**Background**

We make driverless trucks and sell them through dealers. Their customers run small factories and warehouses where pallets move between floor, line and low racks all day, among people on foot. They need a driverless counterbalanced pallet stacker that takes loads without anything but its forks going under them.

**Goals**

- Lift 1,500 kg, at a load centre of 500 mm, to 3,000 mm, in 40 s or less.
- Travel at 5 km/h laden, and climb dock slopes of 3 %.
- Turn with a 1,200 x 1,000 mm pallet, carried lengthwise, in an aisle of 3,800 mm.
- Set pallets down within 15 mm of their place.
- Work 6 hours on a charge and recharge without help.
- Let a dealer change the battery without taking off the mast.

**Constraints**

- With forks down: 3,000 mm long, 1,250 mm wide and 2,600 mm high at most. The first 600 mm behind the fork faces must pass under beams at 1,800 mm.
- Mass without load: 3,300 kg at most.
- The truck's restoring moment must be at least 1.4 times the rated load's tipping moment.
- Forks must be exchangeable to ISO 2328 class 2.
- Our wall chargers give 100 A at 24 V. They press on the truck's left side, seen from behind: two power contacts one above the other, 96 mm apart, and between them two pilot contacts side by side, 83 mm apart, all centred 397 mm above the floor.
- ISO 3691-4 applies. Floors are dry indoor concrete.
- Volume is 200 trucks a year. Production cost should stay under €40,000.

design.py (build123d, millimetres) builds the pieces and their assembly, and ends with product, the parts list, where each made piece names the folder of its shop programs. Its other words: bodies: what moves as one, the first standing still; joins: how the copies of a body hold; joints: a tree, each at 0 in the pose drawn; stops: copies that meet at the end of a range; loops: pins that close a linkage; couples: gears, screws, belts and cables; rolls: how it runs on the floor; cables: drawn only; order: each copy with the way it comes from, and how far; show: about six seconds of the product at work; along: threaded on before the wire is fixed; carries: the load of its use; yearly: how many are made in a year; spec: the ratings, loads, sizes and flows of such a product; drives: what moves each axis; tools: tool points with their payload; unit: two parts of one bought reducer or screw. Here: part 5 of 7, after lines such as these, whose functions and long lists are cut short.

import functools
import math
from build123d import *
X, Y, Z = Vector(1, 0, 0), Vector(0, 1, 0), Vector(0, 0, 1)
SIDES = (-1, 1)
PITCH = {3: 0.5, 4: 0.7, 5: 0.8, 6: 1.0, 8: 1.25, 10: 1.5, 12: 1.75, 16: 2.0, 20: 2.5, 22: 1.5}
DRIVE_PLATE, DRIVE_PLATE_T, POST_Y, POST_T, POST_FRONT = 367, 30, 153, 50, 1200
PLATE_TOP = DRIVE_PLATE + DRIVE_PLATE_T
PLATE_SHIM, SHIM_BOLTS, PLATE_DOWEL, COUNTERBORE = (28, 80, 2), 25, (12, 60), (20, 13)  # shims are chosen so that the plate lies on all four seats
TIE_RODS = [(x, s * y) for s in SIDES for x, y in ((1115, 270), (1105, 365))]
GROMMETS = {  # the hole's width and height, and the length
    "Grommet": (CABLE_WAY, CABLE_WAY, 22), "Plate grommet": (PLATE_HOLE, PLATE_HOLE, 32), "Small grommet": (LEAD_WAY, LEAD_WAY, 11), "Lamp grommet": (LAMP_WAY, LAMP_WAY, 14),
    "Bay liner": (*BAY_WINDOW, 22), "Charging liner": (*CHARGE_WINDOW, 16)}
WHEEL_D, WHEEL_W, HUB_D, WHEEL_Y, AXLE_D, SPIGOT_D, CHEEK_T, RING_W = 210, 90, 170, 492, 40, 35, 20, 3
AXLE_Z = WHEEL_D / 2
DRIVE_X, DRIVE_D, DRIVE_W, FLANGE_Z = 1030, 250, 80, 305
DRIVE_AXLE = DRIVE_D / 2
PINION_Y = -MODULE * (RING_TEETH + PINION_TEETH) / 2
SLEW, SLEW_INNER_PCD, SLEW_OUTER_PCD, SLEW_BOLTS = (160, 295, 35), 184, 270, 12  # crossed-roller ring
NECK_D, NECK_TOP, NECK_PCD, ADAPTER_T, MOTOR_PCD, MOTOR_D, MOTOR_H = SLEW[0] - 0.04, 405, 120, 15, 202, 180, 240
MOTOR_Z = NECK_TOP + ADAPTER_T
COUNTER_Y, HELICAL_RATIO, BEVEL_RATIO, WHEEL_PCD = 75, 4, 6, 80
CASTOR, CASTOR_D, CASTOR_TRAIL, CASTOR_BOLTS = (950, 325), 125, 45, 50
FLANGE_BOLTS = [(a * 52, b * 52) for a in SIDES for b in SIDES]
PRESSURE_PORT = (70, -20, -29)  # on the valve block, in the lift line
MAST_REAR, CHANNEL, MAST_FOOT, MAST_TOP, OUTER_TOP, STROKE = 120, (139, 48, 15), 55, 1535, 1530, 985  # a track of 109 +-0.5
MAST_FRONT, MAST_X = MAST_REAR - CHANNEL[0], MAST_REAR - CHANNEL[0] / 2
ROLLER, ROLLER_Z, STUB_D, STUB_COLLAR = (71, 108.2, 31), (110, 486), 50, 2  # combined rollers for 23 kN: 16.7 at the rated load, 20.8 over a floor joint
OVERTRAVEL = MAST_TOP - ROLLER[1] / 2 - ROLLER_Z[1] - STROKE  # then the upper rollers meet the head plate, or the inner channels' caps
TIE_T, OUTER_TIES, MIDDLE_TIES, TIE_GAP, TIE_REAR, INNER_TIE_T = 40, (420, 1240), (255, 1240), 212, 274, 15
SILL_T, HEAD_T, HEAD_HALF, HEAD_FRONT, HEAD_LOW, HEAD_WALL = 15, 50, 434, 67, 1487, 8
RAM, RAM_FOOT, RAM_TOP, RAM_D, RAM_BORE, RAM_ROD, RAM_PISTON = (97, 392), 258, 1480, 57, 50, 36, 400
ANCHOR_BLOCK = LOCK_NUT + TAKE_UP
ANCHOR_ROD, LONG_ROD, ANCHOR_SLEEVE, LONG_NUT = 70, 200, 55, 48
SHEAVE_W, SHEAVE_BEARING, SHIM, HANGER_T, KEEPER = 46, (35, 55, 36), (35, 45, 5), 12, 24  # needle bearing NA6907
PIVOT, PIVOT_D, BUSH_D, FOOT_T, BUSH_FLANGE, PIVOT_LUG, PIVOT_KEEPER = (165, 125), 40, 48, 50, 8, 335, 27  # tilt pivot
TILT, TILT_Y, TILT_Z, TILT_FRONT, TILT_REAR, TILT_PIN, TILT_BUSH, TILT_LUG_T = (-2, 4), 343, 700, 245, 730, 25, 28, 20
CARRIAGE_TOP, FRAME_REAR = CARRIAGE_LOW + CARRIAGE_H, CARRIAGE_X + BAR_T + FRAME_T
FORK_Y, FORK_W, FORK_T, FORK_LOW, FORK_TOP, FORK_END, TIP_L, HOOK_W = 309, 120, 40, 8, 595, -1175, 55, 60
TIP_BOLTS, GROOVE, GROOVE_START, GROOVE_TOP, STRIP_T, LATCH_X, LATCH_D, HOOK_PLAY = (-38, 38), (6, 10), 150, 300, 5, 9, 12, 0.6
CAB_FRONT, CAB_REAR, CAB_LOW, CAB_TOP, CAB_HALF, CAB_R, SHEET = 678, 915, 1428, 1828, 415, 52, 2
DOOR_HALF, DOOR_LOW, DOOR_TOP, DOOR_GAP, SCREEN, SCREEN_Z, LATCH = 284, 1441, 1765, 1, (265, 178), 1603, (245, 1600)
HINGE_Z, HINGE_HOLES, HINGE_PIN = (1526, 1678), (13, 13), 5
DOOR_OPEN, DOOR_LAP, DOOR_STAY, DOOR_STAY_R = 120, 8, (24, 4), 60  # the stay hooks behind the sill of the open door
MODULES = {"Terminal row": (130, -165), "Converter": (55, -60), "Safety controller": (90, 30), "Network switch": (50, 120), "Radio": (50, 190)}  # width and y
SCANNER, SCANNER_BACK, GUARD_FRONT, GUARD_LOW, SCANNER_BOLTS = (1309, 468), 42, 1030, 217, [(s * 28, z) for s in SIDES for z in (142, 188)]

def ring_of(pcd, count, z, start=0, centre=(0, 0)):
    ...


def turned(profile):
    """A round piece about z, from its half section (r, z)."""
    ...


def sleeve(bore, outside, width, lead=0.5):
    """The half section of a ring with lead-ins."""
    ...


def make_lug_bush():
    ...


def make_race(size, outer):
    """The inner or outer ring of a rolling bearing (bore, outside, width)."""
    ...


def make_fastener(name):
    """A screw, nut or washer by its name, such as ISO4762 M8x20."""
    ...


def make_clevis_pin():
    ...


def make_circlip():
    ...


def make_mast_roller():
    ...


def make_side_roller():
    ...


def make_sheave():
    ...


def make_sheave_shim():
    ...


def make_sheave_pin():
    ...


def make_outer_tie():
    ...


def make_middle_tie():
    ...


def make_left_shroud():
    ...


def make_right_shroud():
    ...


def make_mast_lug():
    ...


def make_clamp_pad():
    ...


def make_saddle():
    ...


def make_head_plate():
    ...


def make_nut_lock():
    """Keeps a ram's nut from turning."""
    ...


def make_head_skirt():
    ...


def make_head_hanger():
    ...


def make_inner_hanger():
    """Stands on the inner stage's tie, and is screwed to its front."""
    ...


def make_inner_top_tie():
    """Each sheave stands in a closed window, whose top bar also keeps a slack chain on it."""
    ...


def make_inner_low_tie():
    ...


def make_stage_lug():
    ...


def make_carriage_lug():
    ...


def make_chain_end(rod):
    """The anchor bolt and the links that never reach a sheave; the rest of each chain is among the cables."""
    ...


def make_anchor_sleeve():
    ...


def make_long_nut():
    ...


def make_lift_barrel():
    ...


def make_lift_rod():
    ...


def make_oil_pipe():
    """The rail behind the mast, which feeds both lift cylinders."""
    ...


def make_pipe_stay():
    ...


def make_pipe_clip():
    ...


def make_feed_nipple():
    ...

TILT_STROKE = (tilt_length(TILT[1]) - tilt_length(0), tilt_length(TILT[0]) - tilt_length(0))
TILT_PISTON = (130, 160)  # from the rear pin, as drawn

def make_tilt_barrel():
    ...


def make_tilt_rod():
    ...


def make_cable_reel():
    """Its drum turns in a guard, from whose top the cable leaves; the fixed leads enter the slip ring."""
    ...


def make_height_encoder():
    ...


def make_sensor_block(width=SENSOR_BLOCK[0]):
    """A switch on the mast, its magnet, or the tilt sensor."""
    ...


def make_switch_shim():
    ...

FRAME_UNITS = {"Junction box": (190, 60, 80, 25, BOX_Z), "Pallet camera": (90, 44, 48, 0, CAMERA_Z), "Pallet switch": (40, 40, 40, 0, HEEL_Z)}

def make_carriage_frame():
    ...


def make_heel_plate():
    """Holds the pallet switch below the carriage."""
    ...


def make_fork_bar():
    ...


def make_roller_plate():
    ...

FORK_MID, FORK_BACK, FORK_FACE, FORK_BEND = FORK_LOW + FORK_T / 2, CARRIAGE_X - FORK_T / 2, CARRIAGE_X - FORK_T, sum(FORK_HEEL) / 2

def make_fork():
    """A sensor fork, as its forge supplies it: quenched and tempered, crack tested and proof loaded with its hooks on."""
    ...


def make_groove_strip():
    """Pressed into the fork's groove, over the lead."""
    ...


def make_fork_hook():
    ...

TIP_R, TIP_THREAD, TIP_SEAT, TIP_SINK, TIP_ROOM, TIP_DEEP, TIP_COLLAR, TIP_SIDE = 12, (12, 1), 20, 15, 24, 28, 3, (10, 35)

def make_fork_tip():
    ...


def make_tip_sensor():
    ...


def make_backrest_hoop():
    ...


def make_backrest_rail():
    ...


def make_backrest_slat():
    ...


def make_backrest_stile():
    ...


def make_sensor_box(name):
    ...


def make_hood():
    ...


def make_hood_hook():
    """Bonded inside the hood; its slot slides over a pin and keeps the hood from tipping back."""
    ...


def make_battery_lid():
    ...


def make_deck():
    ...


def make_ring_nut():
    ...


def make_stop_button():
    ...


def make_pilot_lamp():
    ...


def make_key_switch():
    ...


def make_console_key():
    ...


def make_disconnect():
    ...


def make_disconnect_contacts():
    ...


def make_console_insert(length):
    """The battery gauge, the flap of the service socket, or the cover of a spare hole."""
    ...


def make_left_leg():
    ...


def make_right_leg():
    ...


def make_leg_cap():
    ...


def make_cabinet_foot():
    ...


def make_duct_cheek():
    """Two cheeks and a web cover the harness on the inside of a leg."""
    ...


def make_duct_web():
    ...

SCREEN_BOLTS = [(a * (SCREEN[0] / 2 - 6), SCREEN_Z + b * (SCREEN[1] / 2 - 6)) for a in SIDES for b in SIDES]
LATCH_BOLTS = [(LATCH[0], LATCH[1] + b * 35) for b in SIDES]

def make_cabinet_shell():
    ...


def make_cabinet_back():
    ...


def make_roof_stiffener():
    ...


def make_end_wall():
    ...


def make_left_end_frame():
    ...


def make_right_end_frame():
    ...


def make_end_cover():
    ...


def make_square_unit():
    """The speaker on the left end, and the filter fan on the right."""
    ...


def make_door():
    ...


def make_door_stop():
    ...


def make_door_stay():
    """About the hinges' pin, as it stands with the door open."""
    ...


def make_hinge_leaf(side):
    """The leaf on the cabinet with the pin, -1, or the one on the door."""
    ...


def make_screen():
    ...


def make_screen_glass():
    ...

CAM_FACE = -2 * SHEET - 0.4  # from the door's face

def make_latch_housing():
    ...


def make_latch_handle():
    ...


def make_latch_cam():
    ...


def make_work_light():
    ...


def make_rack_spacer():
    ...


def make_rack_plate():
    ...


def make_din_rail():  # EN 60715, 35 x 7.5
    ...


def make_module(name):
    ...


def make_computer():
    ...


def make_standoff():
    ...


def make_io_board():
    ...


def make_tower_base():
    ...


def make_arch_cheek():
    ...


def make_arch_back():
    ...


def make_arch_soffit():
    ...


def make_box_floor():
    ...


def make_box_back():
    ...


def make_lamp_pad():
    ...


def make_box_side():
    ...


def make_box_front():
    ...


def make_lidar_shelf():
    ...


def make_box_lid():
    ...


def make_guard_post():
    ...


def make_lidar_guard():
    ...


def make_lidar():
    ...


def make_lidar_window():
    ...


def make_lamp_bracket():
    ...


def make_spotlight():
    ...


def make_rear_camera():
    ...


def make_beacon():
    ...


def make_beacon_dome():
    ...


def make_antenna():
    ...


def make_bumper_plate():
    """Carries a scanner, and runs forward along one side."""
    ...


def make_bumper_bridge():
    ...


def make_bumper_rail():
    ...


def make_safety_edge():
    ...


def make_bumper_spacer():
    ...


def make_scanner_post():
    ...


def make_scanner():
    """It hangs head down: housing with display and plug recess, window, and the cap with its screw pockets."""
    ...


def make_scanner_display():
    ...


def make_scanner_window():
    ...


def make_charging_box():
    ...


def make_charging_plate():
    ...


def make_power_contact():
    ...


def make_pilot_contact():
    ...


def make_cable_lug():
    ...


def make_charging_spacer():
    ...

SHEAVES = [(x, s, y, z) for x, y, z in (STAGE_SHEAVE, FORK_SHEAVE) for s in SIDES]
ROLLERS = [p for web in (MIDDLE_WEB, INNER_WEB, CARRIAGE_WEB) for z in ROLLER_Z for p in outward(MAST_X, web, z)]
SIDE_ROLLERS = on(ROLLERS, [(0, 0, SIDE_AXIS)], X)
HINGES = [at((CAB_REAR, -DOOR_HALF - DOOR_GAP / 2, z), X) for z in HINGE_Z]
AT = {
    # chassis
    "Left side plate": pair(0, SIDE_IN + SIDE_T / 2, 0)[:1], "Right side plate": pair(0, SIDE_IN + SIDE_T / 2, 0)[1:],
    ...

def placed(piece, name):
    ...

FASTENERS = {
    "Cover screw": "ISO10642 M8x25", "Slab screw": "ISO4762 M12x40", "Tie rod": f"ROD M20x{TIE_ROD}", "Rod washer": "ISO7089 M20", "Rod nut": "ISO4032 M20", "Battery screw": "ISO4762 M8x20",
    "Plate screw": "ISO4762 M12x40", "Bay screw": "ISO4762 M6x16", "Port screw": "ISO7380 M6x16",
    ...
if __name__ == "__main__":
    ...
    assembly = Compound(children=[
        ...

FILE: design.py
        *placed(make_mast_roller(), "Mast roller"),  # Mast roller
        *placed(make_side_roller(), "Side roller"),  # Side roller
        *placed(make_outer_tie(), "Outer tie"),  # Outer tie
        *placed(make_middle_tie(), "Middle tie"),  # Middle tie
        *placed(make_left_shroud(), "Left shroud"),  # Left shroud
        *placed(make_right_shroud(), "Right shroud"),  # Right shroud
        *placed(make_mast_lug(), "Mast lug"),  # Mast lug
        *placed(make_clamp_pad(), "Clamp pad"),  # Clamp pad
        *placed(make_saddle(), "Saddle"),  # Saddle
        *placed(make_fastener(FASTENERS["Saddle screw"]), "Saddle screw"),  # Saddle screw
        *placed(make_fastener(FASTENERS["Saddle washer"]), "Saddle washer"),  # Saddle washer
        *placed(make_head_plate(), "Head plate"),  # Head plate
        *placed(make_head_skirt(), "Head skirt"),  # Head skirt
        *placed(make_head_hanger(), "Head hanger"),  # Head hanger
        *placed(make_inner_hanger(), "Inner hanger"),  # Inner hanger
        *placed(make_sheave(), "Sheave"),  # Sheave
        *placed(make_race(SHEAVE_BEARING, False), "Sheave inner race"),  # Sheave inner race
        *placed(make_race(SHEAVE_BEARING, True), "Sheave outer race"),  # Sheave outer race
        *placed(make_sheave_shim(), "Sheave shim"),  # Sheave shim
        *placed(make_fastener(FASTENERS["Hanger screw"]), "Hanger screw"),  # Hanger screw
        *placed(make_sheave_pin(), "Sheave pin"),  # Sheave pin
        *placed(make_fastener(FASTENERS["Keeper screw"]), "Keeper screw"),  # Keeper screw
        *placed(make_inner_top_tie(), "Inner top tie"),  # Inner top tie
        *placed(make_inner_low_tie(), "Inner low tie"),  # Inner low tie
        *placed(make_stage_lug(), "Stage lug"),  # Stage lug
        *placed(make_carriage_lug(), "Carriage lug"),  # Carriage lug
        *placed(make_chain_end(LONG_ROD), "Fixed chain end"),  # Fixed chain end
        *placed(make_chain_end(ANCHOR_ROD), "Chain end"),  # Chain end
        *placed(make_anchor_sleeve(), "Anchor sleeve"),  # Anchor sleeve
        *placed(make_long_nut(), "Long nut"),  # Long nut
        *placed(make_fastener(FASTENERS["Anchor lock nut"]), "Anchor lock nut"),  # Anchor lock nut
        *placed(make_fastener(FASTENERS["Anchor nut"]), "Anchor nut"),  # Anchor nut
        *placed(make_lift_barrel(), "Lift barrel"),  # Lift barrel
        *placed(make_lift_rod(), "Lift rod"),  # Lift rod
        *placed(make_fastener(FASTENERS["Ram nut"]), "Ram nut"),  # Ram nut
        *placed(make_nut_lock(), "Nut lock"),  # Nut lock
        *placed(make_fastener(FASTENERS["Lock bolt"]), "Lock bolt"),  # Lock bolt
        *placed(make_pipe_stay(), "Pipe stay"),  # Pipe stay
        *placed(make_pipe_clip(), "Pipe clip"),  # Pipe clip
        *placed(make_fastener(FASTENERS["Clip screw"]), "Clip screw"),  # Clip screw
        *placed(make_oil_pipe(), "Oil pipe"),  # Oil pipe
        *placed(make_feed_nipple(), "Feed nipple"),  # Feed nipple
        *placed(make_tilt_barrel(), "Tilt barrel"),  # Tilt barrel
        *placed(make_tilt_rod(), "Tilt rod"),  # Tilt rod
        *placed(make_clevis_pin(), "Clevis pin"),  # Clevis pin
        *placed(make_circlip(), "Circlip"),  # Circlip
        *placed(make_lug_bush(), "Lug bush"),  # Lug bush
        *placed(make_cable_reel(), "Cable reel"),  # Cable reel
        *placed(make_height_encoder(), "Height encoder"),  # Height encoder
        *placed(make_fastener(FASTENERS["Sill screw"]), "Sill screw"),  # Sill screw
        *placed(make_sensor_block(), "Mast switch"),  # Mast switch
        *placed(make_sensor_block(), "Switch magnet"),  # Switch magnet
        *placed(make_sensor_block(40), "Tilt sensor"),  # Tilt sensor
        *placed(make_sensor_block(), "Slack switch"),  # Slack switch
        *placed(make_switch_shim(), "Switch shim"),  # Switch shim
        *placed(make_fastener(FASTENERS["Switch screw"]), "Switch screw"),  # Switch screw
        *placed(make_carriage_frame(), "Carriage frame"),  # Carriage frame
        *placed(make_fork_bar(), "Fork bar"),  # Fork bar
        *placed(make_roller_plate(), "Roller plate"),  # Roller plate
        *placed(make_heel_plate(), "Heel plate"),  # Heel plate
        *placed(make_fork(), "Fork"),  # Fork
        *placed(make_groove_strip(), "Groove strip"),  # Groove strip
        *placed(make_fork_hook(), "Fork hook"),  # Fork hook
        *placed(make_fastener(FASTENERS["Fork latch"]), "Fork latch"),  # Fork latch
        *placed(make_fork_tip(), "Fork tip"),  # Fork tip
        *placed(make_fastener(FASTENERS["Tip screw"]), "Tip screw"),  # Tip screw
        *placed(make_tip_sensor(), "Tip sensor"),  # Tip sensor
        *placed(make_backrest_hoop(), "Backrest hoop"),  # Backrest hoop
        *placed(make_backrest_rail(), "Backrest rail"),  # Backrest rail
        *placed(make_backrest_slat(), "Backrest slat"),  # Backrest slat
        *placed(make_backrest_stile(), "Backrest stile"),  # Backrest stile
        *placed(make_fastener(FASTENERS["Backrest screw"]), "Backrest screw"),  # Backrest screw
        *placed(make_sensor_box("Junction box"), "Junction box"),  # Junction box
        *placed(make_sensor_box("Pallet camera"), "Pallet camera"),  # Pallet camera
        *placed(make_sensor_box("Pallet switch"), "Pallet switch"),  # Pallet switch
        *placed(make_fastener(FASTENERS["Sensor screw"]), "Sensor screw"),  # Sensor screw
        *placed(make_hood(), "Hood"),  # Hood
        *placed(make_fastener(FASTENERS["Cover washer"]), "Cover washer"),  # Cover washer
        *placed(make_fastener(FASTENERS["Hood screw"]), "Hood screw"),  # Hood screw
        *placed(make_deck(), "Deck"),  # Deck
        *placed(make_battery_lid(), "Battery lid"),  # Battery lid
        *placed(make_hood_hook(), "Hood hook"),  # Hood hook
        *placed(make_fastener(FASTENERS["Deck screw"]), "Deck screw"),  # Deck screw
        *placed(make_disconnect(), "Disconnect"),  # Disconnect
        *placed(make_console_key(), "Console key"),  # Console key
        *placed(make_console_insert(80), "Battery gauge"),  # Battery gauge
        *placed(make_console_insert(110), "Service socket"),  # Service socket
        *placed(make_console_insert(44), "Blanking cover"),  # Blanking cover
        *placed(make_disconnect_contacts(), "Disconnect contacts"),  # Disconnect contacts
        *placed(make_ring_nut(), "Ring nut"),  # Ring nut
        *placed(make_left_leg(), "Left leg"),  # Left leg
        *placed(make_right_leg(), "Right leg"),  # Right leg
        *placed(make_fastener(FASTENERS["Leg screw"]), "Leg screw"),  # Leg screw
        *placed(make_leg_cap(), "Leg cap"),  # Leg cap
        *placed(make_duct_web(), "Duct web"),  # Duct web
        *placed(make_duct_cheek(), "Duct cheek"),  # Duct cheek
        *placed(make_cabinet_foot(), "Cabinet foot"),  # Cabinet foot
        *placed(make_fastener(FASTENERS["Cabinet screw"]), "Cabinet screw"),  # Cabinet screw
        *placed(make_cabinet_shell(), "Cabinet shell"),  # Cabinet shell
        *placed(make_cabinet_back(), "Cabinet back"),  # Cabinet back
        *placed(make_roof_stiffener(), "Roof stiffener"),  # Roof stiffener
        *placed(make_end_wall(), "End wall"),  # End wall
        *placed(make_left_end_frame(), "Left end frame"),  # Left end frame
        *placed(make_right_end_frame(), "Right end frame"),  # Right end frame
        *placed(make_end_cover(), "End cover"),  # End cover
        *placed(make_fastener(FASTENERS["End screw"]), "End screw"),  # End screw
        *placed(make_square_unit(), "Speaker"),  # Speaker
        *placed(make_square_unit(), "Filter fan"),  # Filter fan
        *placed(make_fastener(FASTENERS["Speaker screw"]), "Speaker screw"),  # Speaker screw
        *placed(make_fastener(FASTENERS["Speaker nut"]), "Speaker nut"),  # Speaker nut
        *placed(make_fastener(FASTENERS["Hinge nut"]), "Hinge nut"),  # Hinge nut
        *placed(make_stop_button(), "Stop button"),  # Stop button
        *placed(make_key_switch(), "Key switch"),  # Key switch
        *placed(make_pilot_lamp(), "Reset button"),  # Reset button
        *placed(make_pilot_lamp(), "Start button"),  # Start button
        *placed(make_pilot_lamp(), "Power lamp"),  # Power lamp
        *placed(make_door(), "Door"),  # Door
        *placed(make_door_stop(), "Door stop"),  # Door stop
        *placed(make_door_stay(), "Door stay"),  # Door stay
        *placed(make_hinge_leaf(-1), "Cabinet leaf"),  # Cabinet leaf
        *placed(make_hinge_leaf(1), "Door leaf"),  # Door leaf
        *placed(make_fastener(FASTENERS["Hinge screw"]), "Hinge screw"),  # Hinge screw
        *placed(make_screen(), "Screen"),  # Screen
        *placed(make_screen_glass(), "Screen glass"),  # Screen glass
        *placed(make_latch_housing(), "Latch housing"),  # Latch housing
        *placed(make_latch_handle(), "Latch handle"),  # Latch handle
        *placed(make_fastener(FASTENERS["Door screw"]), "Door screw"),  # Door screw
        *placed(make_latch_cam(), "Latch cam"),  # Latch cam
        *placed(turned(sleeve(5.3, 15, 1.2, 0.1)), "Cam washer"),  # Cam washer
        *placed(make_fastener(FASTENERS["Cam screw"]), "Cam screw"),  # Cam screw
        *placed(make_work_light(), "Work light"),  # Work light
        *placed(make_fastener(FASTENERS["Light screw"]), "Light screw"),  # Light screw
        *placed(make_rack_spacer(), "Rack spacer"),  # Rack spacer
        *placed(make_rack_plate(), "Rack plate"),  # Rack plate
        *placed(make_fastener(FASTENERS["Rack screw"]), "Rack screw"),  # Rack screw
        *placed(make_din_rail(), "DIN rail"),  # DIN rail
        *placed(make_fastener(FASTENERS["Rail screw"]), "Rail screw"),  # Rail screw
        *placed(make_module("Terminal row"), "Terminal row"),  # Terminal row
        *placed(make_module("Converter"), "Converter"),  # Converter
        *placed(make_module("Safety controller"), "Safety controller"),  # Safety controller
        *placed(make_module("Network switch"), "Network switch"),  # Network switch
        *placed(make_module("Radio"), "Radio"),  # Radio
        *placed(make_computer(), "Computer"),  # Computer
        *placed(make_fastener(FASTENERS["Computer screw"]), "Computer screw"),  # Computer screw
        *placed(make_standoff(), "Standoff"),  # Standoff
        *placed(make_io_board(), "IO board"),  # IO board
        *placed(make_fastener(FASTENERS["Board screw"]), "Board screw"),  # Board screw
        *placed(make_tower_base(), "Tower base"),  # Tower base
        *placed(make_fastener(FASTENERS["Base screw"]), "Base screw"),  # Base screw
        *placed(make_arch_cheek(), "Arch cheek"),  # Arch cheek
        *placed(make_arch_back(), "Arch back"),  # Arch back
        *placed(make_arch_soffit(), "Arch soffit"),  # Arch soffit
        *placed(make_box_floor(), "Box floor"),  # Box floor
        *placed(make_box_back(), "Box back"),  # Box back
        *placed(make_box_side(), "Box side"),  # Box side
        *placed(make_box_front(), "Box front"),  # Box front
        *placed(make_lamp_pad(), "Lamp pad"),  # Lamp pad
        *placed(make_lidar_shelf(), "Lidar shelf"),  # Lidar shelf
        *placed(make_box_lid(), "Box lid"),  # Box lid
        *placed(make_guard_post(), "Guard post"),  # Guard post
        *placed(make_lidar_guard(), "Lidar guard"),  # Lidar guard
        *placed(make_fastener(FASTENERS["Guard screw"]), "Guard screw"),  # Guard screw
        *placed(make_lidar(), "Lidar"),  # Lidar
        *placed(make_lidar_window(), "Lidar window"),  # Lidar window
        *placed(make_fastener(FASTENERS["Lidar screw"]), "Lidar screw"),  # Lidar screw
        *placed(make_lamp_bracket(), "Lamp bracket"),  # Lamp bracket
        *placed(make_fastener(FASTENERS["Bracket screw"]), "Bracket screw"),  # Bracket screw
        *placed(make_spotlight(), "Spotlight"),  # Spotlight
        *placed(make_rear_camera(), "Rear camera"),  # Rear camera
        *placed(make_fastener(FASTENERS["Lamp screw"]), "Lamp screw"),  # Lamp screw
        *placed(make_beacon(), "Beacon"),  # Beacon
        *placed(make_beacon_dome(), "Beacon dome"),  # Beacon dome
        *placed(make_antenna(), "Antenna"),  # Antenna
        *placed(make_fastener(FASTENERS["Antenna screw"]), "Antenna screw"),  # Antenna screw
        *placed(make_bumper_plate(), "Bumper plate"),  # Bumper plate
        *placed(make_bumper_bridge(), "Bumper bridge"),  # Bumper bridge
        *placed(make_bumper_rail(), "Bumper rail"),  # Bumper rail
        *placed(make_safety_edge(), "Safety edge"),  # Safety edge
        *placed(make_bumper_spacer(), "Bumper spacer"),  # Bumper spacer
        *placed(make_fastener(FASTENERS["Bumper screw"]), "Bumper screw"),  # Bumper screw
        *placed(make_scanner_post(), "Scanner post"),  # Scanner post
        *placed(make_scanner(), "Scanner"),  # Scanner
        *placed(make_scanner_window(), "Scanner window"),  # Scanner window
        *placed(make_scanner_display(), "Scanner display"),  # Scanner display
        *placed(make_fastener(FASTENERS["Scanner screw"]), "Scanner screw"),  # Scanner screw
        *placed(make_charging_box(), "Charging box"),  # Charging box
        *placed(make_charging_plate(), "Charging plate"),  # Charging plate

        *placed(make_charging_spacer(), "Charging spacer"),  # Charging spacer
        *placed(make_power_contact(), "Power contact"),  # Power contact
        *placed(make_pilot_contact(), "Pilot contact"),  # Pilot contact
        *placed(make_fastener(FASTENERS["Contact washer"]), "Contact washer"),  # Contact washer
        *placed(make_fastener(FASTENERS["Contact screw"]), "Contact screw"),  # Contact screw
        *placed(make_cable_lug(), "Cable lug"),  # Cable lug
        *placed(make_fastener(FASTENERS["Terminal screw"]), "Terminal screw"),  # Terminal screw
        *placed(make_fastener(FASTENERS["Charging washer"]), "Charging washer"),  # Charging washer
        *placed(make_fastener(FASTENERS["Charging screw"]), "Charging screw"),  # Charging screw
    ])


# ---------------------------------------------------------------- what the pieces are

S355, S235, DC01, C45, CRMO, ALUMINIUM = "structural steel S355", "mild steel S235", "steel DC01", "steel C45", "alloy steel 42CrMo4", "aluminium 6061-T6"
GREY, BLACK, ORANGE, FORK_GREY, CAST_GREY = "#454547 paint", "#262628 paint", "#ff9400 paint", "#4c4c4e paint", "#55606a paint"
STEEL, BLUED, ZINC, PLASTIC, RED, RUBBER = "steel", "blackened steel", "zinc steel", "#28282a plastic", "#e01812 plastic", "black rubber"
WHEEL_BEARINGS, SHEAVE_BEARINGS, SLEWING_RING = "sealed ball bearing 6208-2RS", "sealed needle roller bearing NA6907", "sealed crossed-roller slewing bearing 160 x 295 x 35, outer ring tapped M10"
GEARBOX, DRIVE_WHEEL = "vertical helical-bevel wheel gearbox 24:1", "antistatic polyurethane drive wheel 250 x 80, for 18 kN"
TRACTION_MOTOR = "AC traction motor 24 V 2.5 kW 9.4 N m with spring-applied brake of 25 N m and two-channel safety encoder"
STEERING_MOTOR = "servo gear motor 24 V 400 W 1.27 N m with planetary gearbox 80:1 and two-channel absolute encoder"
POWER_UNIT = "hydraulic power unit 24 V 3 kW 180 bar"  # 4 ml a turn, a tank of 6 litres; check, relief, lowering and tilt valves
LIFT_CYLINDER, TILT_CYLINDER = "single-acting hydraulic cylinder 50/36 x 985 with hose-burst valve", "double-acting hydraulic cylinder 50/28 x 60 with load-holding valve"
CASTORS, TOUCHSCREEN, LIDAR = "sprung twin-wheel balance castor 125, preloaded to 300 N", "touchscreen 10 inch 24 V 12 W", "navigation lidar 360 degrees 24 V 15 W"
BEACON, SAFETY_SCANNER = "LED beacon 24 V 5 W", "safety laser scanner 270 degrees 24 V 5 W"
CONTACTOR, CHAIN = "DC contactor 24 V 500 A with mirror contact", "leaf chain BL566, breaking load 100 kN, with anchor bolt M16"
MAST_ROLLERS, CABINET_HINGE, DOOR_LATCH = "combined roller bearing 108.2 x 31 for 23 kN, with weld-in pivot and adjustable side roller", "cabinet hinge 40 x 40", "quarter-turn cabinet latch with detent"
FORK = "forged sensor fork 120 x 40 x 1050 with its hooks, ISO 2328 class 2 type B, certified to ISO 2330 for 1250 kg at 500"
BATTERY_CONNECTOR = "keyed battery connector 24 V 350 A, 500 A for 30 s, with auxiliary contacts and pull handle"


def made(folder, material, finish):
    return {"folder": folder, "material": material, "finish": finish}


def bought(name, finish, grams, threads=None):
    return {"bought": name, "finish": finish, "grams": grams, **({"threads": threads} if threads else {})}


def female(d, points, along, depth):
    return [{"male": False, "d": d, "pitch": PITCH[d], "from": list(p), "to": list(Vector(p) + along * depth)} for p in points]


def male(d, start, end, pitch=None):
    return [{"male": True, "d": d, "pitch": pitch or PITCH[d], "from": [0, 0, start], "to": [0, 0, end]}]


SHANK = male(22, -42, 0)
PIECES = {
    "Left side plate": made("left_side_plate", S355, GREY),
    "Right side plate": made("right_side_plate", S355, GREY),
    "Eye pad": made("eye_pad", S355, GREY),
    "Side beam": made("side_beam", S355, GREY),
    "Inner cheek": made("inner_cheek", S355, GREY),
    "Outer cheek": made("outer_cheek", S355, GREY),
    "Fender": made("fender", S355, GREY),
    "Fender rib": made("fender_rib", S355, GREY),
    "Gusset": made("gusset", S355, GREY),
    "Crossbar": made("crossbar", S355, GREY),
    "Front bulkhead": made("front_bulkhead", S355, GREY),
    "Middle bulkhead": made("middle_bulkhead", S355, GREY),
    "Floor": made("floor", S355, GREY),
    "Drive plate": made("drive_plate", S355, GREY),
    "Front ledge": made("front_ledge", S355, GREY),
    "Rear ledge": made("rear_ledge", S355, GREY),
    "Plate shim": made("plate_shim", DC01, ZINC),
    "Rear post": made("rear_post", S355, GREY),
    "Left skirt": made("left_skirt", S235, GREY),
    "Right skirt": made("right_skirt", S235, GREY),
    "Hood pin": made("hood_pin", S235, GREY),
    "Wheel cover": made("wheel_cover", S235, GREY),
    "Bumper lug": made("bumper_lug", S355, GREY),
    "Deck lug": made("deck_lug", S355, GREY),
    "Deck arm": made("deck_arm", S355, GREY),
    "Deck rail": made("deck_rail", S355, GREY),
    "Console shelf": made("console_shelf", S235, GREY),
    "Chassis lug": made("chassis_lug", S355, GREY),
    "Ballast slab": made("ballast_slab", S235, BLACK),
    "Low weight": made("low_weight", S235, BLACK),
    "Middle weight": made("middle_weight", S235, BLACK),
    "Top weight": made("top_weight", S235, BLACK),
    "Keel weight": made("keel_weight", S235, BLACK),
    "Corner weight": made("corner_weight", S235, BLACK),
    "Pivot lug": made("pivot_lug", S355, GREY),
    "Steering stop": made("steering_stop", S235, GREY),
    "Strap block": made("strap_block", S235, GREY),
    "Strap holder": made("strap_holder", S235, BLUED),
    "Wheel hub": made("wheel_hub", C45, BLACK),
    "Bearing spacer": made("bearing_spacer", S355, BLUED),
    "Distance ring": made("distance_ring", S355, BLUED),
    "Load axle": made("load_axle", CRMO, BLUED),
    "Axle cap": made("axle_cap", S235, GREY),
    "Ring gear": made("ring_gear", C45, STEEL),
    "Motor adapter": made("motor_adapter", S355, ZINC),
    "Pinion": made("pinion", CRMO, STEEL),
    "Controller panel": made("controller_panel", ALUMINIUM, "aluminium"),
    "Outer channel": made("outer_channel", S355, BLACK),
    "Moving channel": made("moving_channel", S355, BLACK),
    "Mast sill": made("mast_sill", S355, BLACK),
    "Foot block": made("foot_block", S355, BLACK),
    "Pivot bush": made("pivot_bush", "phosphor bronze", "bronze"),
    "Pivot pin": made("pivot_pin", CRMO, BLUED),
    "Channel cap": made("channel_cap", S355, BLACK),
    "Outer tie": made("outer_tie", S355, BLACK),
    "Middle tie": made("middle_tie", S355, BLACK),
    "Left shroud": made("left_shroud", S235, BLACK),
    "Right shroud": made("right_shroud", S235, BLACK),
    "Mast lug": made("mast_lug", S355, BLACK),
    "Clamp pad": made("clamp_pad", S235, BLACK),
    "Head plate": made("head_plate", S355, BLACK),
    "Nut lock": made("nut_lock", S235, BLACK),
    "Head skirt": made("head_skirt", S235, BLACK),
    "Head hanger": made("head_hanger", S355, BLACK),
    "Inner hanger": made("inner_hanger", S355, BLUED),
    "Sheave": made("sheave", CRMO, BLUED),
    "Sheave pin": made("sheave_pin", CRMO, BLUED),
    "Inner top tie": made("inner_top_tie", S355, BLACK),
    "Inner low tie": made("inner_low_tie", S355, BLACK),
    "Stage lug": made("stage_lug", S355, BLACK),
    "Carriage lug": made("carriage_lug", S355, BLACK),
    "Oil pipe": made("oil_pipe", S355, BLACK),
    "Pipe stay": made("pipe_stay", S355, BLACK),
    "Clevis pin": made("clevis_pin", CRMO, BLUED),
    "Carriage frame": made("carriage_frame", S355, BLACK),
    "Fork bar": made("fork_bar", S355, BLACK),
    "Roller plate": made("roller_plate", S355, BLACK),
    "Switch shim": made("switch_shim", DC01, ZINC),
    "Heel plate": made("heel_plate", S235, BLACK),
    "Fork tip": made("fork_tip", ALUMINIUM, FORK_GREY),
    "Backrest hoop": made("backrest_hoop", S235, BLACK),
    "Backrest rail": made("backrest_rail", S235, BLACK),
    "Backrest slat": made("backrest_slat", S235, BLACK),
    "Backrest stile": made("backrest_stile", S235, BLACK),
    "Hood": made("hood", "ABS", "#ff8c00 plastic"),
    "Deck": made("deck", "ABS", "#242426 plastic"),
    "Battery lid": made("battery_lid", "ABS", "#242426 plastic"),
    "Hood hook": made("hood_hook", S235, ZINC),
    "Left leg": made("left_leg", S235, GREY),
    "Right leg": made("right_leg", S235, GREY),
    "Leg cap": made("leg_cap", S235, GREY),
    "Duct cheek": made("duct_cheek", S235, GREY),
    "Duct web": made("duct_web", S235, GREY),
    "Cabinet foot": made("cabinet_foot", S235, ORANGE),
    "Cabinet shell": made("cabinet_shell", DC01, ORANGE),
    "Cabinet back": made("cabinet_back", DC01, ORANGE),
    "Roof stiffener": made("roof_stiffener", S235, ORANGE),
    "End wall": made("end_wall", S235, ORANGE),
    "Left end frame": made("left_end_frame", "PA12", ORANGE),
    "Right end frame": made("right_end_frame", "PA12", ORANGE),
    "End cover": made("end_cover", DC01, ORANGE),
    "Door": made("door", DC01, BLACK),
    "Door stop": made("door_stop", DC01, ORANGE),
    "Door stay": made("door_stay", S355, BLACK),
    "Latch cam": made("latch_cam", DC01, ZINC),
    "Rack spacer": made("rack_spacer", S235, ORANGE),
    "Rack plate": made("rack_plate", "galvanised steel DX51D", ZINC),
    "IO board": made("io_board", "FR4", "green"),
    "Tower base": made("tower_base", S235, BLACK),
    "Arch cheek": made("arch_cheek", DC01, BLACK),
    "Arch back": made("arch_back", DC01, BLACK),
    "Arch soffit": made("arch_soffit", DC01, BLACK),
    "Box floor": made("box_floor", S235, BLACK),
    "Box back": made("box_back", DC01, BLACK),
    "Box side": made("box_side", DC01, BLACK),
    "Box front": made("box_front", DC01, BLACK),
    "Lidar shelf": made("lidar_shelf", S235, BLACK),
    "Box lid": made("box_lid", S235, BLACK),
    "Guard post": made("guard_post", S235, BLACK),
    "Lidar guard": made("lidar_guard", S355, BLACK),
    "Lamp bracket": made("lamp_bracket", S235, BLACK),
    "Lamp pad": made("lamp_pad", S235, BLACK),
    "Bumper plate": made("bumper_plate", S355, BLACK),
    "Bumper bridge": made("bumper_bridge", S355, BLACK),
    "Bumper rail": made("bumper_rail", S235, BLACK),
    "Bumper spacer": made("bumper_spacer", S235, BLACK),
    "Scanner post": made("scanner_post", S235, BLACK),
    "Scanner guard": made("scanner_guard", S355, GREY),
    "Right scanner guard": made("right_scanner_guard", S355, GREY),
    "Charging box": made("charging_box", DC01, BLACK),
    "Charging plate": made("charging_plate", "acetal (POM)", "#ff9a14 plastic"),
    "Charging spacer": made("charging_spacer", S235, ZINC),
    "Power contact": made("power_contact", "copper", "#5a5a5c nickel"),
    "Pilot contact": made("pilot_contact", "copper", "#5a5a5c nickel"),
    "Battery": bought("lithium iron phosphate battery 24 V 200 Ah, 400 A and 600 A for 30 s, in a steel case, with fuse, management board and thermistors", "#2f3a4a paint", 110000),
    "Battery socket": bought(BATTERY_CONNECTOR, RED, 480),
    "Battery plug": bought(BATTERY_CONNECTOR, RED, 560),
    "Minus bar": bought("insulated bus bar 600 A with four studs", PLASTIC, 420),
    "Charging socket": bought("touch-safe charging socket 24 V 160 A with pilot contacts and flap", PLASTIC, 450),
    "Load tyre": bought("press-on polyurethane tyre 210 x 90 x 170, for 20 kN", "#e4e4e2 plastic", 1300),
    "Wheel inner race": bought(WHEEL_BEARINGS, STEEL, 150),
    "Wheel outer race": bought(WHEEL_BEARINGS, STEEL, 220),
    "Wheel shim": bought("pack of shim rings DIN 988 35 x 45", STEEL, 9),
    "Gearbox": bought(GEARBOX, CAST_GREY, 22000, female(10, ring_of(SLEW_INNER_PCD, SLEW_BOLTS, FLANGE_Z), -Z, 20) + female(10, ring_of(NECK_PCD, 4, NECK_TOP, 45), -Z, 22)),
    "Input shaft": bought(GEARBOX, STEEL, 700),
    "Countershaft": bought(GEARBOX, STEEL, 2000),
    "Output shaft": bought(GEARBOX, STEEL, 4700, female(12, ring_of(WHEEL_PCD, 5, 20), Z, 18)),
    "Drive wheel": bought(DRIVE_WHEEL, CAST_GREY, 7000),
    "Drive tyre": bought(DRIVE_WHEEL, "#e4e4e2 plastic", 1700),
    "Slewing inner ring": bought(SLEWING_RING, STEEL, 4400),
    "Slewing outer ring": bought(SLEWING_RING, STEEL, 7000, female(10, ring_of(SLEW_OUTER_PCD, SLEW_BOLTS, 0, 15), Z, SLEW[2])),
    "Traction stator": bought(TRACTION_MOTOR, "aluminium", 17000),
    "Traction rotor": bought(TRACTION_MOTOR, STEEL, 8000),
    "Traction brake": bought(TRACTION_MOTOR, ZINC, 4200),
    "Traction encoder": bought(TRACTION_MOTOR, PLASTIC, 200),
    "Steering motor": bought(STEERING_MOTOR, BLACK, 5200),
    "Steering shaft": bought(STEERING_MOTOR, STEEL, 500, female(8, [(0, 0, 0.5)], Z, 20)),
    "End washer": bought("shaft end washer 9 x 32 x 4", ZINC, 23),
    "Castor housing": bought(CASTORS, CAST_GREY, 6000, female(10, [(a * CASTOR_BOLTS, b * CASTOR_BOLTS, DRIVE_PLATE) for a in SIDES for b in SIDES], -Z, 16)),
    "Castor stem": bought(CASTORS, CAST_GREY, 3000),
    "Castor wheels": bought(CASTORS, "#d8cfa8 plastic", 3200),
    "Valve block": bought(POWER_UNIT, "aluminium", 6000, female(6, [(*p, -40) for p in FLANGE_BOLTS], Z, 80) + female(10, [PRESSURE_PORT], -X, 13)),
    "Pressure sensor": bought("pressure sensor 250 bar 24 V, M10", STEEL, 60, male(10, -10, 0)),
    "Pump motor": bought(POWER_UNIT, BLACK, 15000),
    "Oil tank": bought(POWER_UNIT, "white plastic", 6500),
    "Traction controller": bought("AC traction controller 24 V 250 A with CAN and safe torque off", PLASTIC, 2800),
    "Pump controller": bought("DC pump controller 24 V 250 A with CAN, valve outputs and safe enable", PLASTIC, 1500),
    "Steering drive": bought("servo drive 24 V 60 A with CAN and safe torque off", PLASTIC, 700),
    "Main contactor": bought(CONTACTOR, PLASTIC, 1000),
    "Second contactor": bought(CONTACTOR, PLASTIC, 1000),
    "Charge contactor": bought("DC contactor 24 V 150 A", PLASTIC, 550),
    "Main fuse": bought("slow fuse 400 A 48 V in its holder", "white plastic", 180),
    "Charge fuse": bought("fuse 125 A 48 V in its holder", "white plastic", 170),
    "Steering fuse": bought("fuse 60 A 48 V in its holder", "white plastic", 170),
    "Control fuse": bought("fuse 20 A 48 V in its holder", "white plastic", 160),
    "Fuse box": bought("fuse box 24 V 30 A with three fused ways and a minus bar", PLASTIC, 200),
    "Body junction": bought("CAN input and output module 24 V with fused M12 sockets", PLASTIC, 700),
    "Safety module": bought("safety input and output module 24 V, two channels, with encoder inputs and M12 sockets", "#f0d000 plastic", 700),
    "Horn": bought("horn 24 V 1.5 A", "brass", 220),
    "Roller pivot": {**bought(MAST_ROLLERS, STEEL, 1100), "material": S355},
    "Mast roller": bought(MAST_ROLLERS, STEEL, 1270),
    "Side roller": bought(MAST_ROLLERS, STEEL, 140),
    "Pivot shim": bought("pack of shim rings DIN 988 40 x 50", STEEL, 15),
    "Grease nipple": bought("grease nipple DIN 71412 A M10", ZINC, 7, male(10, -5.5, 0)),
    "Lug bush": bought("PTFE-lined wrapped bush ISO 3547 25 x 28 x 20", "bronze", 18),
    "Saddle": bought("pipe saddle DIN 1593 for 57 mm", BLACK, 100),
    "Pipe clip": bought("one-hole pipe clip DIN 1596 for 12 mm", BLACK, 12),
    "Sheave shim": bought("spacer ring 35 x 45 x 5", STEEL, 24),
    "Sheave inner race": bought(SHEAVE_BEARINGS, STEEL, 130),
    "Sheave outer race": bought(SHEAVE_BEARINGS, STEEL, 180),
    "Chain end": bought(CHAIN, STEEL, 580, male(16, -ANCHOR_ROD, ANCHOR_BLOCK)),
    "Fixed chain end": bought(CHAIN, STEEL, 780, male(16, -LONG_ROD, ANCHOR_BLOCK)),
    "Anchor sleeve": bought("steel spacer sleeve 17 x 22 x 55", BLUED, 66),
    "Long nut": bought("coupling nut DIN 6334 M16", BLUED, 120, female(16, [(0, 0, 0)], Z, LONG_NUT)),
    "Lift barrel": bought(LIFT_CYLINDER, BLACK, 8500),
    "Lift rod": bought(LIFT_CYLINDER, "chrome", 9500, male(20, MAST_TOP - RAM_PISTON + HEAD_T + 13, MAST_TOP - RAM_PISTON)),
    "Feed nipple": bought("steel saddle nipple G1/4 for 12 mm pipe", BLACK, 70),
    "Tilt barrel": bought(TILT_CYLINDER, BLACK, 3600),
    "Tilt rod": bought(TILT_CYLINDER, "chrome", 2600),
    "Circlip": bought("circlip DIN 471 25 x 1.2", BLUED, 2),
    "Cable reel": bought("spring cable reel 200 mm for 4 m, 8 cores and two shielded Ethernet pairs, with Ethernet slip ring", BLACK, 5500),
    "Height encoder": bought("draw-wire encoder 3.5 m, CANopen, 24 V", "aluminium", 600),
    "Mast switch": bought("latching (bistable) magnetic limit switch 24 V, two channels", PLASTIC, 60),
    "Switch magnet": bought("actuating magnet for a limit switch", PLASTIC, 70),
    "Tilt sensor": bought("inclinometer 24 V, CANopen, 0.05 degrees", "aluminium", 110),
    "Slack switch": bought("inductive slack-chain switch 24 V, range 12 mm", PLASTIC, 60),
    "Fork": {**bought(FORK, FORK_GREY, 60800, female(8, [(FORK_END, y, FORK_MID) for y in TIP_BOLTS], X, 18)), "material": CRMO},
    "Fork hook": {**bought(FORK, FORK_GREY, 520, female(LATCH_D, [(LATCH_X, 0, 0)], Z, FORK_TOP - CARRIAGE_TOP)), "material": S355},
    "Groove strip": {**bought("rubber sealing strip 7.5 x 5, 1180 long", RUBBER, 50), "material": "rubber EPDM"},
    "Tip sensor": bought("photoelectric sensor M12 24 V", "#8a1010 plastic", 15, male(TIP_THREAD[0], 0, 26, TIP_THREAD[1])),
    "Junction box": bought("sensor junction box 24 V with M12 sockets and an Ethernet feed-through", PLASTIC, 550),
    "Pallet camera": bought("3D pallet camera 24 V 10 W, Ethernet", PLASTIC, 400),
    "Pallet switch": bought("photoelectric pallet sensor 24 V", PLASTIC, 120),
    "Disconnect": bought("push-pull knob 22 mm for a battery disconnect", RED, 120, male(22, -70, 0)),
    "Disconnect contacts": bought("battery disconnect switch 500 A, contact block", PLASTIC, 600, female(22, [(0, 0, -50)], -Z, 22)),
    "Console key": bought("key switch 24 V 25 A with its key", "chrome", 90, SHANK),
    "Battery gauge": bought("battery gauge 24 V", PLASTIC, 70, SHANK),
    "Service socket": bought("service socket with flap", PLASTIC, 70, SHANK),
    "Blanking cover": bought("square blanking plug for a 22 mm hole", PLASTIC, 25, SHANK),
    "Ring nut": bought("ring nut M22 x 1.5", PLASTIC, 4, female(22, [(0, 0, 0)], Z, 7)),
    "Grommet": bought("rubber grommet for a 36 mm hole", RUBBER, 7),
    "Plate grommet": bought("rubber grommet for a 22 mm hole", RUBBER, 5),
    "Small grommet": bought("rubber grommet for a 14 mm hole", RUBBER, 1.5),
    "Lamp grommet": bought("rubber grommet for a 26 mm hole", RUBBER, 3.5),
    "Bay liner": bought("rubber edge grommet strip, 650 long", RUBBER, 42),
    "Charging liner": bought("rubber edge grommet strip, 525 long", RUBBER, 26),
    "Cable lug": bought("right-angle copper cable lug 25 mm2 M5", "tin", 12),
    "Speaker": bought("voice alarm speaker 24 V 10 W", PLASTIC, 350),
    "Filter fan": bought("filter fan 24 V 3 W", PLASTIC, 250),
    "Stop button": bought("emergency stop button 22 mm, two NC contacts", RED, 80, SHANK),
    "Key switch": bought("mode key switch 22 mm", "#d4d4d8 paint", 70, SHANK),
    "Reset button": bought("lit reset button 22 mm 24 V", "#d4d4dc plastic", 40, SHANK),
    "Start button": bought("lit start button 22 mm 24 V", "#6cf000 plastic", 40, SHANK),
    "Power lamp": bought("pilot lamp 22 mm 24 V", "white plastic", 30, SHANK),
    "Cabinet leaf": bought(CABINET_HINGE, BLACK, 25),
    "Door leaf": bought(CABINET_HINGE, BLACK, 20),
    "Screen": bought(TOUCHSCREEN, "#5c5c5e plastic", 900, female(3, [(y, z - SCREEN_Z, 0) for y, z in SCREEN_BOLTS], Z, 5.5)),
    "Screen glass": bought(TOUCHSCREEN, "#d8d8da plastic", 80),
    "Latch housing": bought(DOOR_LATCH, "#d4d4d8 paint", 75, female(3, [(0, z - LATCH[1], 0) for y, z in LATCH_BOLTS], Z, 5.5)),
    "Latch handle": bought(DOOR_LATCH, "#d4d4d8 paint", 40, female(5, [(0, 0, CAM_FACE - 2.8)], Z, 10)),
    "Cam washer": bought("washer ISO 7093 5.3 x 15 x 1.2", ZINC, 1.5),
    "Work light": bought("LED work light 24 V 10 W", PLASTIC, 380, female(5, [(0, b * 20, 0) for b in SIDES], Z, 12)),
    "DIN rail": bought("DIN rail 35 x 7.5", ZINC, 160),
    "Terminal row": bought("row of fused terminals for DIN rail", "#9a9a9a plastic", 350),
    "Converter": bought("DC converter 24 V to 24 V 240 W for DIN rail", "aluminium", 700),
    "Safety controller": bought("safety controller 24 V, two channels, for DIN rail", "#f0d000 plastic", 450),
    "Network switch": bought("Ethernet switch 24 V, 8 ports, for DIN rail", "#27508c paint", 400),
    "Radio": bought("WLAN client 24 V for DIN rail", "#27508c paint", 400),
    "Computer": bought("fanless navigation computer 24 V 45 W with CAN", "aluminium", 1900),
    "Standoff": {"bought": "STANDOFF M3x10"},
    "Plate dowel": {"bought": "ISO2338 {}x{}".format(*PLATE_DOWEL)},
    "Lidar": bought(LIDAR, PLASTIC, 900),
    "Lidar window": bought(LIDAR, RED, 100),
    "Spotlight": bought("LED warning spotlight 24 V 10 W", PLASTIC, 750, female(5, [(0, s * 12, 0) for s in SIDES], Z, 12)),
    "Rear camera": bought("3D obstacle camera 24 V 8 W", PLASTIC, 320, female(5, [(0, s * 12, 0) for s in SIDES], -Z, 12)),
    "Beacon": bought(BEACON, PLASTIC, 220, male(22, -28, 0)),
    "Beacon dome": bought(BEACON, RED, 90),
    "Antenna": bought("WLAN whip antenna on its foot", PLASTIC, 110),
    "Safety edge": bought("rubber safety edge 37 x 28 with contact strip, 24 V", RUBBER, 2400),
    "Scanner": bought(SAFETY_SCANNER, PLASTIC, 600, female(5, [(-SCANNER_BACK, y, z) for y, z in SCANNER_BOLTS], X, 10)),
    "Scanner window": bought(SAFETY_SCANNER, RED, 70),
    "Scanner display": bought(SAFETY_SCANNER, RED, 2),
    **{name: {"bought": standard, "finish": BLUED} for name, standard in FASTENERS.items()},
}
# Screws and nuts go in with medium threadlocker; those through hood, lid and deck have a nylon patch instead, and are tightened to 2 N m.
for name in GROMMETS:
    PIECES[name]["material"] = "rubber EPDM"
PIECES["Drive plate"]["threads"] = female(20, [(*p, 0) for p in TIE_RODS], Z, DRIVE_PLATE_T)


def of(*names):
    """Copies: "Sheave" gives all of them, "Sheave 1 2" the first two."""
    copies = []
    for name in names:
        piece = name.rstrip(" 0123456789")
        copies += [f"{piece}-{k}" for k in name[len(piece):].split() or range(1, len(AT[piece]) + 1)]
    return copies


def joined(kind, *pairs):
    """Joins copy by copy; where one piece has fewer copies, each of them takes its share of the other's."""
    joins = []
    for a, b in pairs:
        a, b = sorted((of(a), of(b)), key=len)
        joins += [[copy, a[k * len(a) // len(b)], kind] for k, copy in enumerate(b)]
    return joins


BODIES = {
    "chassis": of("Floor"),
    "left wheel": of("Wheel hub 1", "Load tyre 1", "Wheel outer race 1 2"), "right wheel": of("Wheel hub 2", "Load tyre 2", "Wheel outer race 3 4"),
    "steering": of("Gearbox", "Ring gear", "Slewing inner ring", "Ring screw", "Motor adapter", "Adapter screw", "Steering dog", "Traction stator", "Traction brake", "Traction encoder", "Motor screw"),
    "drive wheel": of("Output shaft", "Drive wheel", "Drive tyre", "Wheel bolt"), "countershaft": of("Countershaft"), "rotor": of("Traction rotor", "Input shaft"),
    "pinion": of("Steering shaft", "Pinion", "End washer", "Pinion screw"),
    "left castor": of("Castor stem 1"), "right castor": of("Castor stem 2"), "left castor wheels": of("Castor wheels 1"), "right castor wheels": of("Castor wheels 2"),
    "outer mast": of("Outer channel", "Mast sill", "Foot block", "Pivot bush", "Outer tie", "Left shroud", "Right shroud", "Mast lug", "Clamp pad", "Saddle", "Saddle washer", "Saddle screw", "Lift barrel", "Oil pipe",
                     "Feed nipple", "Pipe stay", "Pipe clip", "Clip screw", "Fixed chain end", "Anchor lock nut 1 2", "Anchor sleeve", "Long nut", "Lug bush 3 4", "Tilt sensor",
                     "Cable reel", "Height encoder", "Sill screw", "Mast switch", "Switch screw 1 2 3 4 7 8", "Clevis pin 3 4", "Circlip 3 4"),
    "middle mast": of("Moving channel 1 2", "Roller pivot 1 2 3 4", "Middle tie", "Head plate", "Head skirt", "Head hanger", "Sheave inner race 1 2", "Sheave pin 1 2",
                      "Sheave shim 1 2 3 4", "Keeper screw 1 2", "Lift rod", "Ram nut", "Nut lock", "Lock bolt", "Chain end 3 4", "Anchor lock nut 5 6", "Anchor nut 3 4", "Switch magnet", "Switch screw 5 6"),
    "inner mast": of("Moving channel 3 4", "Channel cap", "Roller pivot 5 6 7 8", "Hanger screw", "Inner top tie", "Inner low tie", "Inner hanger", "Stage lug",
                     "Sheave inner race 3 4", "Sheave pin 3 4", "Sheave shim 5 6 7 8", "Keeper screw 3 4", "Chain end 1 2", "Anchor lock nut 3 4", "Anchor nut 1 2"),
    "carriage": of("Carriage frame", "Fork bar", "Roller plate", "Carriage lug", "Heel plate", "Roller pivot 9 10 11 12", "Chain end 5 6", "Anchor lock nut 7 8", "Anchor nut 5 6", "Fork",
                   "Groove strip", "Slack switch", "Switch shim", "Switch screw 9 10 11 12",
                   "Fork hook", "Fork latch", "Fork tip", "Tip screw", "Tip sensor", "Backrest hoop", "Backrest rail", "Backrest slat", "Backrest stile", "Backrest screw", *FRAME_UNITS, "Sensor screw"),
    "door": of("Door", "Door stay", "Door leaf", "Hinge screw 5 6 7 8", "Hinge nut 5 6 7 8", "Screen", "Screen glass", "Door screw", "Latch housing"), "latch": of("Latch handle", "Latch cam", "Cam washer", "Cam screw"),
    **{f"roller {k + 1}": of(f"Mast roller {k + 1}") for k in range(len(ROLLERS))},
    **{f"side roller {k + 1}": of(f"Side roller {k + 1}") for k in range(len(ROLLERS))},
    **{f"sheave {k}": of(f"Sheave {k}", f"Sheave outer race {k}") for k in (1, 2, 3, 4)},
    **{f"{side} tilt {part}": of(f"Tilt {part} {k}") for k, side in ((1, "left"), (2, "right")) for part in ("barrel", "rod")},
}

JOINS = joined(  # MAG fillet welds; the cabinet and the tower are TIG welded
    "weld", ("Floor", "Front bulkhead"), ("Floor", "Middle bulkhead"), ("Front ledge", "Middle bulkhead"), ("Rear post", "Rear ledge"), ("Crossbar", "Front bulkhead"),
    *[(plate, other) for k, plate, skirt, guard in ((1, "Left side plate", "Left skirt", "Scanner guard"), (2, "Right side plate", "Right skirt", "Right scanner guard"))
      for other in ("Floor", "Front bulkhead", "Middle bulkhead", f"Eye pad {k}", f"Side beam {k}", f"Inner cheek {k}", f"Hood pin {k}", guard, skirt)],
    ("Inner cheek", "Crossbar"), ("Fender", "Inner cheek"), ("Fender", "Side beam"), ("Outer cheek", "Fender"), ("Gusset", "Inner cheek"), ("Gusset", "Fender"),
    ("Fender rib", "Inner cheek"), ("Fender rib", "Fender"), ("Fender rib", "Outer cheek"),
    ("Left skirt", "Rear post 1"), ("Right skirt", "Rear post 2"), ("Left skirt", "Bumper lug 1"), ("Right skirt", "Bumper lug 2"),
    ("Left skirt", "Scanner guard"), ("Right skirt", "Right scanner guard"), ("Deck rail", "Deck arm"), ("Console shelf", "Middle bulkhead"),
    ("Deck lug", "Front bulkhead"), ("Chassis lug", "Middle bulkhead"), ("Strap block", "Side beam 1"),
    ("Pivot lug", "Crossbar"), ("Pivot lug", "Front bulkhead"), ("Steering stop", "Drive plate"),
    ("Outer channel", "Mast sill"), ("Outer channel", "Outer tie 1"), ("Outer channel", "Outer tie 2"), ("Foot block", "Outer channel"), ("Mast lug", "Outer channel"),
    ("Pipe stay", "Outer channel"),
    ("Left shroud", "Outer tie 2"), ("Right shroud", "Outer tie 2"), ("Left shroud", "Outer channel 1"), ("Right shroud", "Outer channel 2"), ("Clamp pad 1 3", "Outer channel"), ("Clamp pad 2 4", "Outer tie 2"),
    ("Moving channel 1 2", "Middle tie 1"), ("Moving channel 1 2", "Middle tie 2"), ("Moving channel 1 2", "Head plate"), ("Head skirt", "Head plate"), ("Head hanger", "Head plate"),
    ("Roller pivot 1 3 2 4", "Moving channel 1 2"), ("Roller pivot 5 7 6 8", "Moving channel 3 4"), ("Roller pivot 9 11 10 12", "Roller plate"),
    ("Channel cap", "Moving channel 3 4"), ("Heel plate", "Carriage frame"),
    ("Moving channel 3 4", "Inner top tie"), ("Moving channel 3 4", "Inner low tie"), ("Stage lug", "Inner low tie"),
    ("Fork bar", "Carriage frame"), ("Roller plate", "Carriage frame"), ("Carriage lug", "Roller plate"), ("Carriage lug", "Carriage frame"),
    ("Backrest rail", "Backrest hoop"), ("Backrest slat", "Backrest rail"), ("Backrest slat", "Backrest hoop"), ("Backrest stile", "Backrest hoop"), ("Backrest stile", "Backrest rail"),
    ("Leg cap 1", "Left leg"), ("Leg cap 2", "Right leg"), ("Duct cheek 1 2", "Left leg"), ("Duct cheek 3 4", "Right leg"), ("Duct cheek", "Duct web"), ("Duct web", "Leg cap"),
    ("Door stay", "Door"), ("Door stop", "Cabinet shell"), ("Cabinet back", "Cabinet shell"), ("Cabinet foot", "Cabinet shell"), ("Roof stiffener", "Cabinet shell"), ("End wall", "Cabinet shell"), ("Rack spacer", "Cabinet back"),
    ("Arch soffit", "Tower base"), ("Arch back", "Tower base"), ("Arch cheek", "Tower base"), ("Arch cheek", "Arch back"), ("Arch cheek", "Arch soffit"), ("Box floor", "Arch back"),
    ("Box back", "Box floor"), ("Box side", "Box floor"), ("Box side", "Box back"), ("Box side", "Box front"), ("Box side", "Lidar shelf"), ("Box side", "Box lid"), ("Lamp pad", "Box back"),
    ("Bumper rail", "Bumper plate"), ("Bumper rail", "Bumper bridge"), ("Bumper bridge", "Bumper plate"),  # the two seams are welded from below
    ("Bumper spacer 1 2 3 7 4 5 6 8", "Bumper plate"), ("Scanner post", "Bumper plate"),
) + joined(
    "press", ("Load tyre", "Wheel hub"), ("Wheel outer race", "Wheel hub"), ("Pivot bush", "Foot block"), ("Sheave outer race", "Sheave"), ("Plate dowel", "Front ledge"),
    ("Lug bush 1 2", "Chassis lug"), ("Lug bush 3 4", "Mast lug"), ("Groove strip", "Fork"),
    ("Grommet 1 2", "Leg cap"), ("Grommet 3 4", "Roof stiffener"), ("Grommet 5", "Box floor"), ("Grommet 6", "Lidar shelf"), ("Grommet 7 8", "Front bulkhead"), ("Plate grommet", "Drive plate"),
    ("Small grommet 1", "Left skirt"), ("Small grommet 2", "Right skirt"), ("Small grommet 3 4", "Arch back"),
    ("Lamp grommet 1", "Arch cheek 2"), ("Lamp grommet 2", "Lamp bracket"), ("Bay liner", "Middle bulkhead"), ("Charging liner", "Left side plate"), ("Standoff", "Rack plate"),
) + joined("glue", ("Hood hook", "Hood"))  # methacrylate
JOINS += joined("press", ("Traction rotor", "Input shaft"))
JOINS += joined("crimp", ("Oil pipe", "Lift barrel"))
JOINS += joined("solder", ("Feed nipple", "Oil pipe"))  # silver brazed with a torch
JOINS += joined("glue", ("Safety edge", "Bumper rail"))
JOINS += joined("snap", ("Circlip", "Clevis pin"), *[(name, "DIN rail") for name in MODULES])


def hinge(name, on, moves, point, axis, **more):
    return {"name": name, "type": "hinge", "on": on, "moves": moves, "at": list(point), "axis": list(axis), **more}


def slide(name, on, moves, point, axis, travel):
    return {"name": name, "type": "slide", "on": on, "moves": moves, "at": list(point), "axis": list(axis), "range": list(travel)}


HANDS = ((-1, "left"), (1, "right"))
JOINTS = [
    hinge("steering", "chassis", "steering", (DRIVE_X, 0, DRIVE_PLATE), Z, range=[-90, 90]),
    hinge("traction", "steering", "drive wheel", (DRIVE_X, 0, DRIVE_AXLE), Y),
    hinge("countershaft", "steering", "countershaft", (DRIVE_X, COUNTER_Y, 230), Z),
    hinge("traction rotor", "steering", "rotor", (DRIVE_X, 0, MOTOR_Z), Z),
    hinge("steering pinion", "chassis", "pinion", (DRIVE_X, PINION_Y, PLATE_TOP), Z),
    *[hinge(f"{side} wheel", "chassis", f"{side} wheel", (0, s * WHEEL_Y, AXLE_Z), Y) for s, side in HANDS],
    *[hinge(f"{side} castor", "chassis", f"{side} castor", (CASTOR[0], s * CASTOR[1], 200), Z) for s, side in HANDS],
    *[hinge(f"{side} castor wheels", f"{side} castor", f"{side} castor wheels", (CASTOR[0] + CASTOR_TRAIL, s * CASTOR[1], CASTOR_D / 2), Y) for s, side in HANDS],
    hinge("tilt", "chassis", "outer mast", (PIVOT[0], 0, PIVOT[1]), Y, range=list(TILT), after={"lift": 50}),  # the forks lift clear of the floor first; forward tilt only while they are low
    slide("lift", "outer mast", "middle mast", (MAST_X, 0, ROLLER_Z[1]), Z, (0, STROKE)),  # the rams; the forks rise three times as far, to 3003
    slide("inner lift", "middle mast", "inner mast", (MAST_X, 0, ROLLER_Z[1]), Z, (0, STROKE + OVERTRAVEL)),  # these two reach their stops only on slack chains
    slide("carriage lift", "inner mast", "carriage", (MAST_X, 0, ROLLER_Z[1]), Z, (0, STROKE + OVERTRAVEL)),
    *[hinge(f"sheave {k + 1}", "middle mast" if k < 2 else "inner mast", f"sheave {k + 1}", (x, s * y, z), Y) for k, (x, s, y, z) in enumerate(SHEAVES)],
    *[hinge(f"roller {k + 1}", ("middle mast", "inner mast", "carriage")[k // 4], f"roller {k + 1}", place.position, Y) for k, place in enumerate(ROLLERS)],
    *[hinge(f"side roller {k + 1}", ("middle mast", "inner mast", "carriage")[k // 4], f"side roller {k + 1}", place.position, X) for k, place in enumerate(SIDE_ROLLERS)],
    hinge("latch", "door", "latch", (CAB_REAR, *LATCH), X, range=[0, 90], holds_by=["Latch handle-1", "Latch housing-1"]),
    hinge("door", "chassis", "door", HINGES[0].position + X * HINGE_PIN, -Z, range=[0, DOOR_OPEN], after={"latch": 90}, holds_by="hand"),
    *[hinge(f"{side} tilt barrel", "chassis", f"{side} tilt barrel", (TILT_REAR, s * TILT_Y, TILT_Z), Y) for s, side in HANDS],
    *[slide(f"{side} tilt rod", f"{side} tilt barrel", f"{side} tilt rod", (TILT_REAR - TILT_PISTON[1], s * TILT_Y, TILT_Z), -X, TILT_STROKE) for s, side in HANDS],
]


def put(name, way=Z, travel=150):
    """One step for each copy."""
    return [{"put": [copy], "from": list(way), "travel": travel} for copy in of(name)]


def unit(*names, way=Z, travel=150):
    """The parts of a bought unit, in one step."""
    return [{"put": of(*names), "from": list(way), "travel": travel}]


def sides(name, travel=150, way=1):
    """Each copy from its own side, or with way = -1 from the middle."""
    return [{"put": [copy], "from": [0, way * (1 if k >= len(of(name)) / 2 else -1), 0], "travel": travel} for k, copy in enumerate(of(name))]


def drive(name, travel=None, way=1, *beyond):
    """Screws, nuts and pins, each along its own axis and then by further moves; those that point the same way in one step."""
    piece, steps = name.rstrip(" 0123456789"), {}
    for copy in of(name):
        axis = Plane(AT[piece][int(copy.rpartition("-")[2]) - 1]).z_dir * way
        steps.setdefault(tuple(round(v, 4) + 0.0 for v in axis), []).append(copy)
    travel = travel or int(FASTENERS[piece].rpartition("x")[2]) + 2
    return [{"put": copies, "path": [[v * travel for v in axis], *map(list, beyond)]} for axis, copies in steps.items()]


def group(name, steps, way=Z, travel=150, **more):
    return [{"group": name, "steps": steps}, {"put": ["@" + name], **(more or {"from": list(way), "travel": travel})}]


def anchors(way, *numbers):
    return [step for k in numbers for step in group(f"anchor {k}", put(f"Chain end {k}") + put(f"Anchor lock nut {k + 2}", -Z), path=[[0, 0, ANCHOR_ROD + 2], list(way * 250)])
            + drive(f"Anchor nut {k}", ANCHOR_ROD - TIE_T + 2, 1, X * 250)]


def fixed_anchor(k):
    return (group(f"fixed anchor {k}", put(f"Fixed chain end {k}") + put(f"Anchor lock nut {k}", -Z, 250), path=[[0, 0, LONG_ROD + 2], [-250, 0, 0]])
            + drive(f"Anchor sleeve {k}", LONG_ROD - TIE_T + 2, 1, X * 250) + drive(f"Long nut {k}", LONG_ROD - TIE_T - ANCHOR_SLEEVE + 2, 1, X * 250))
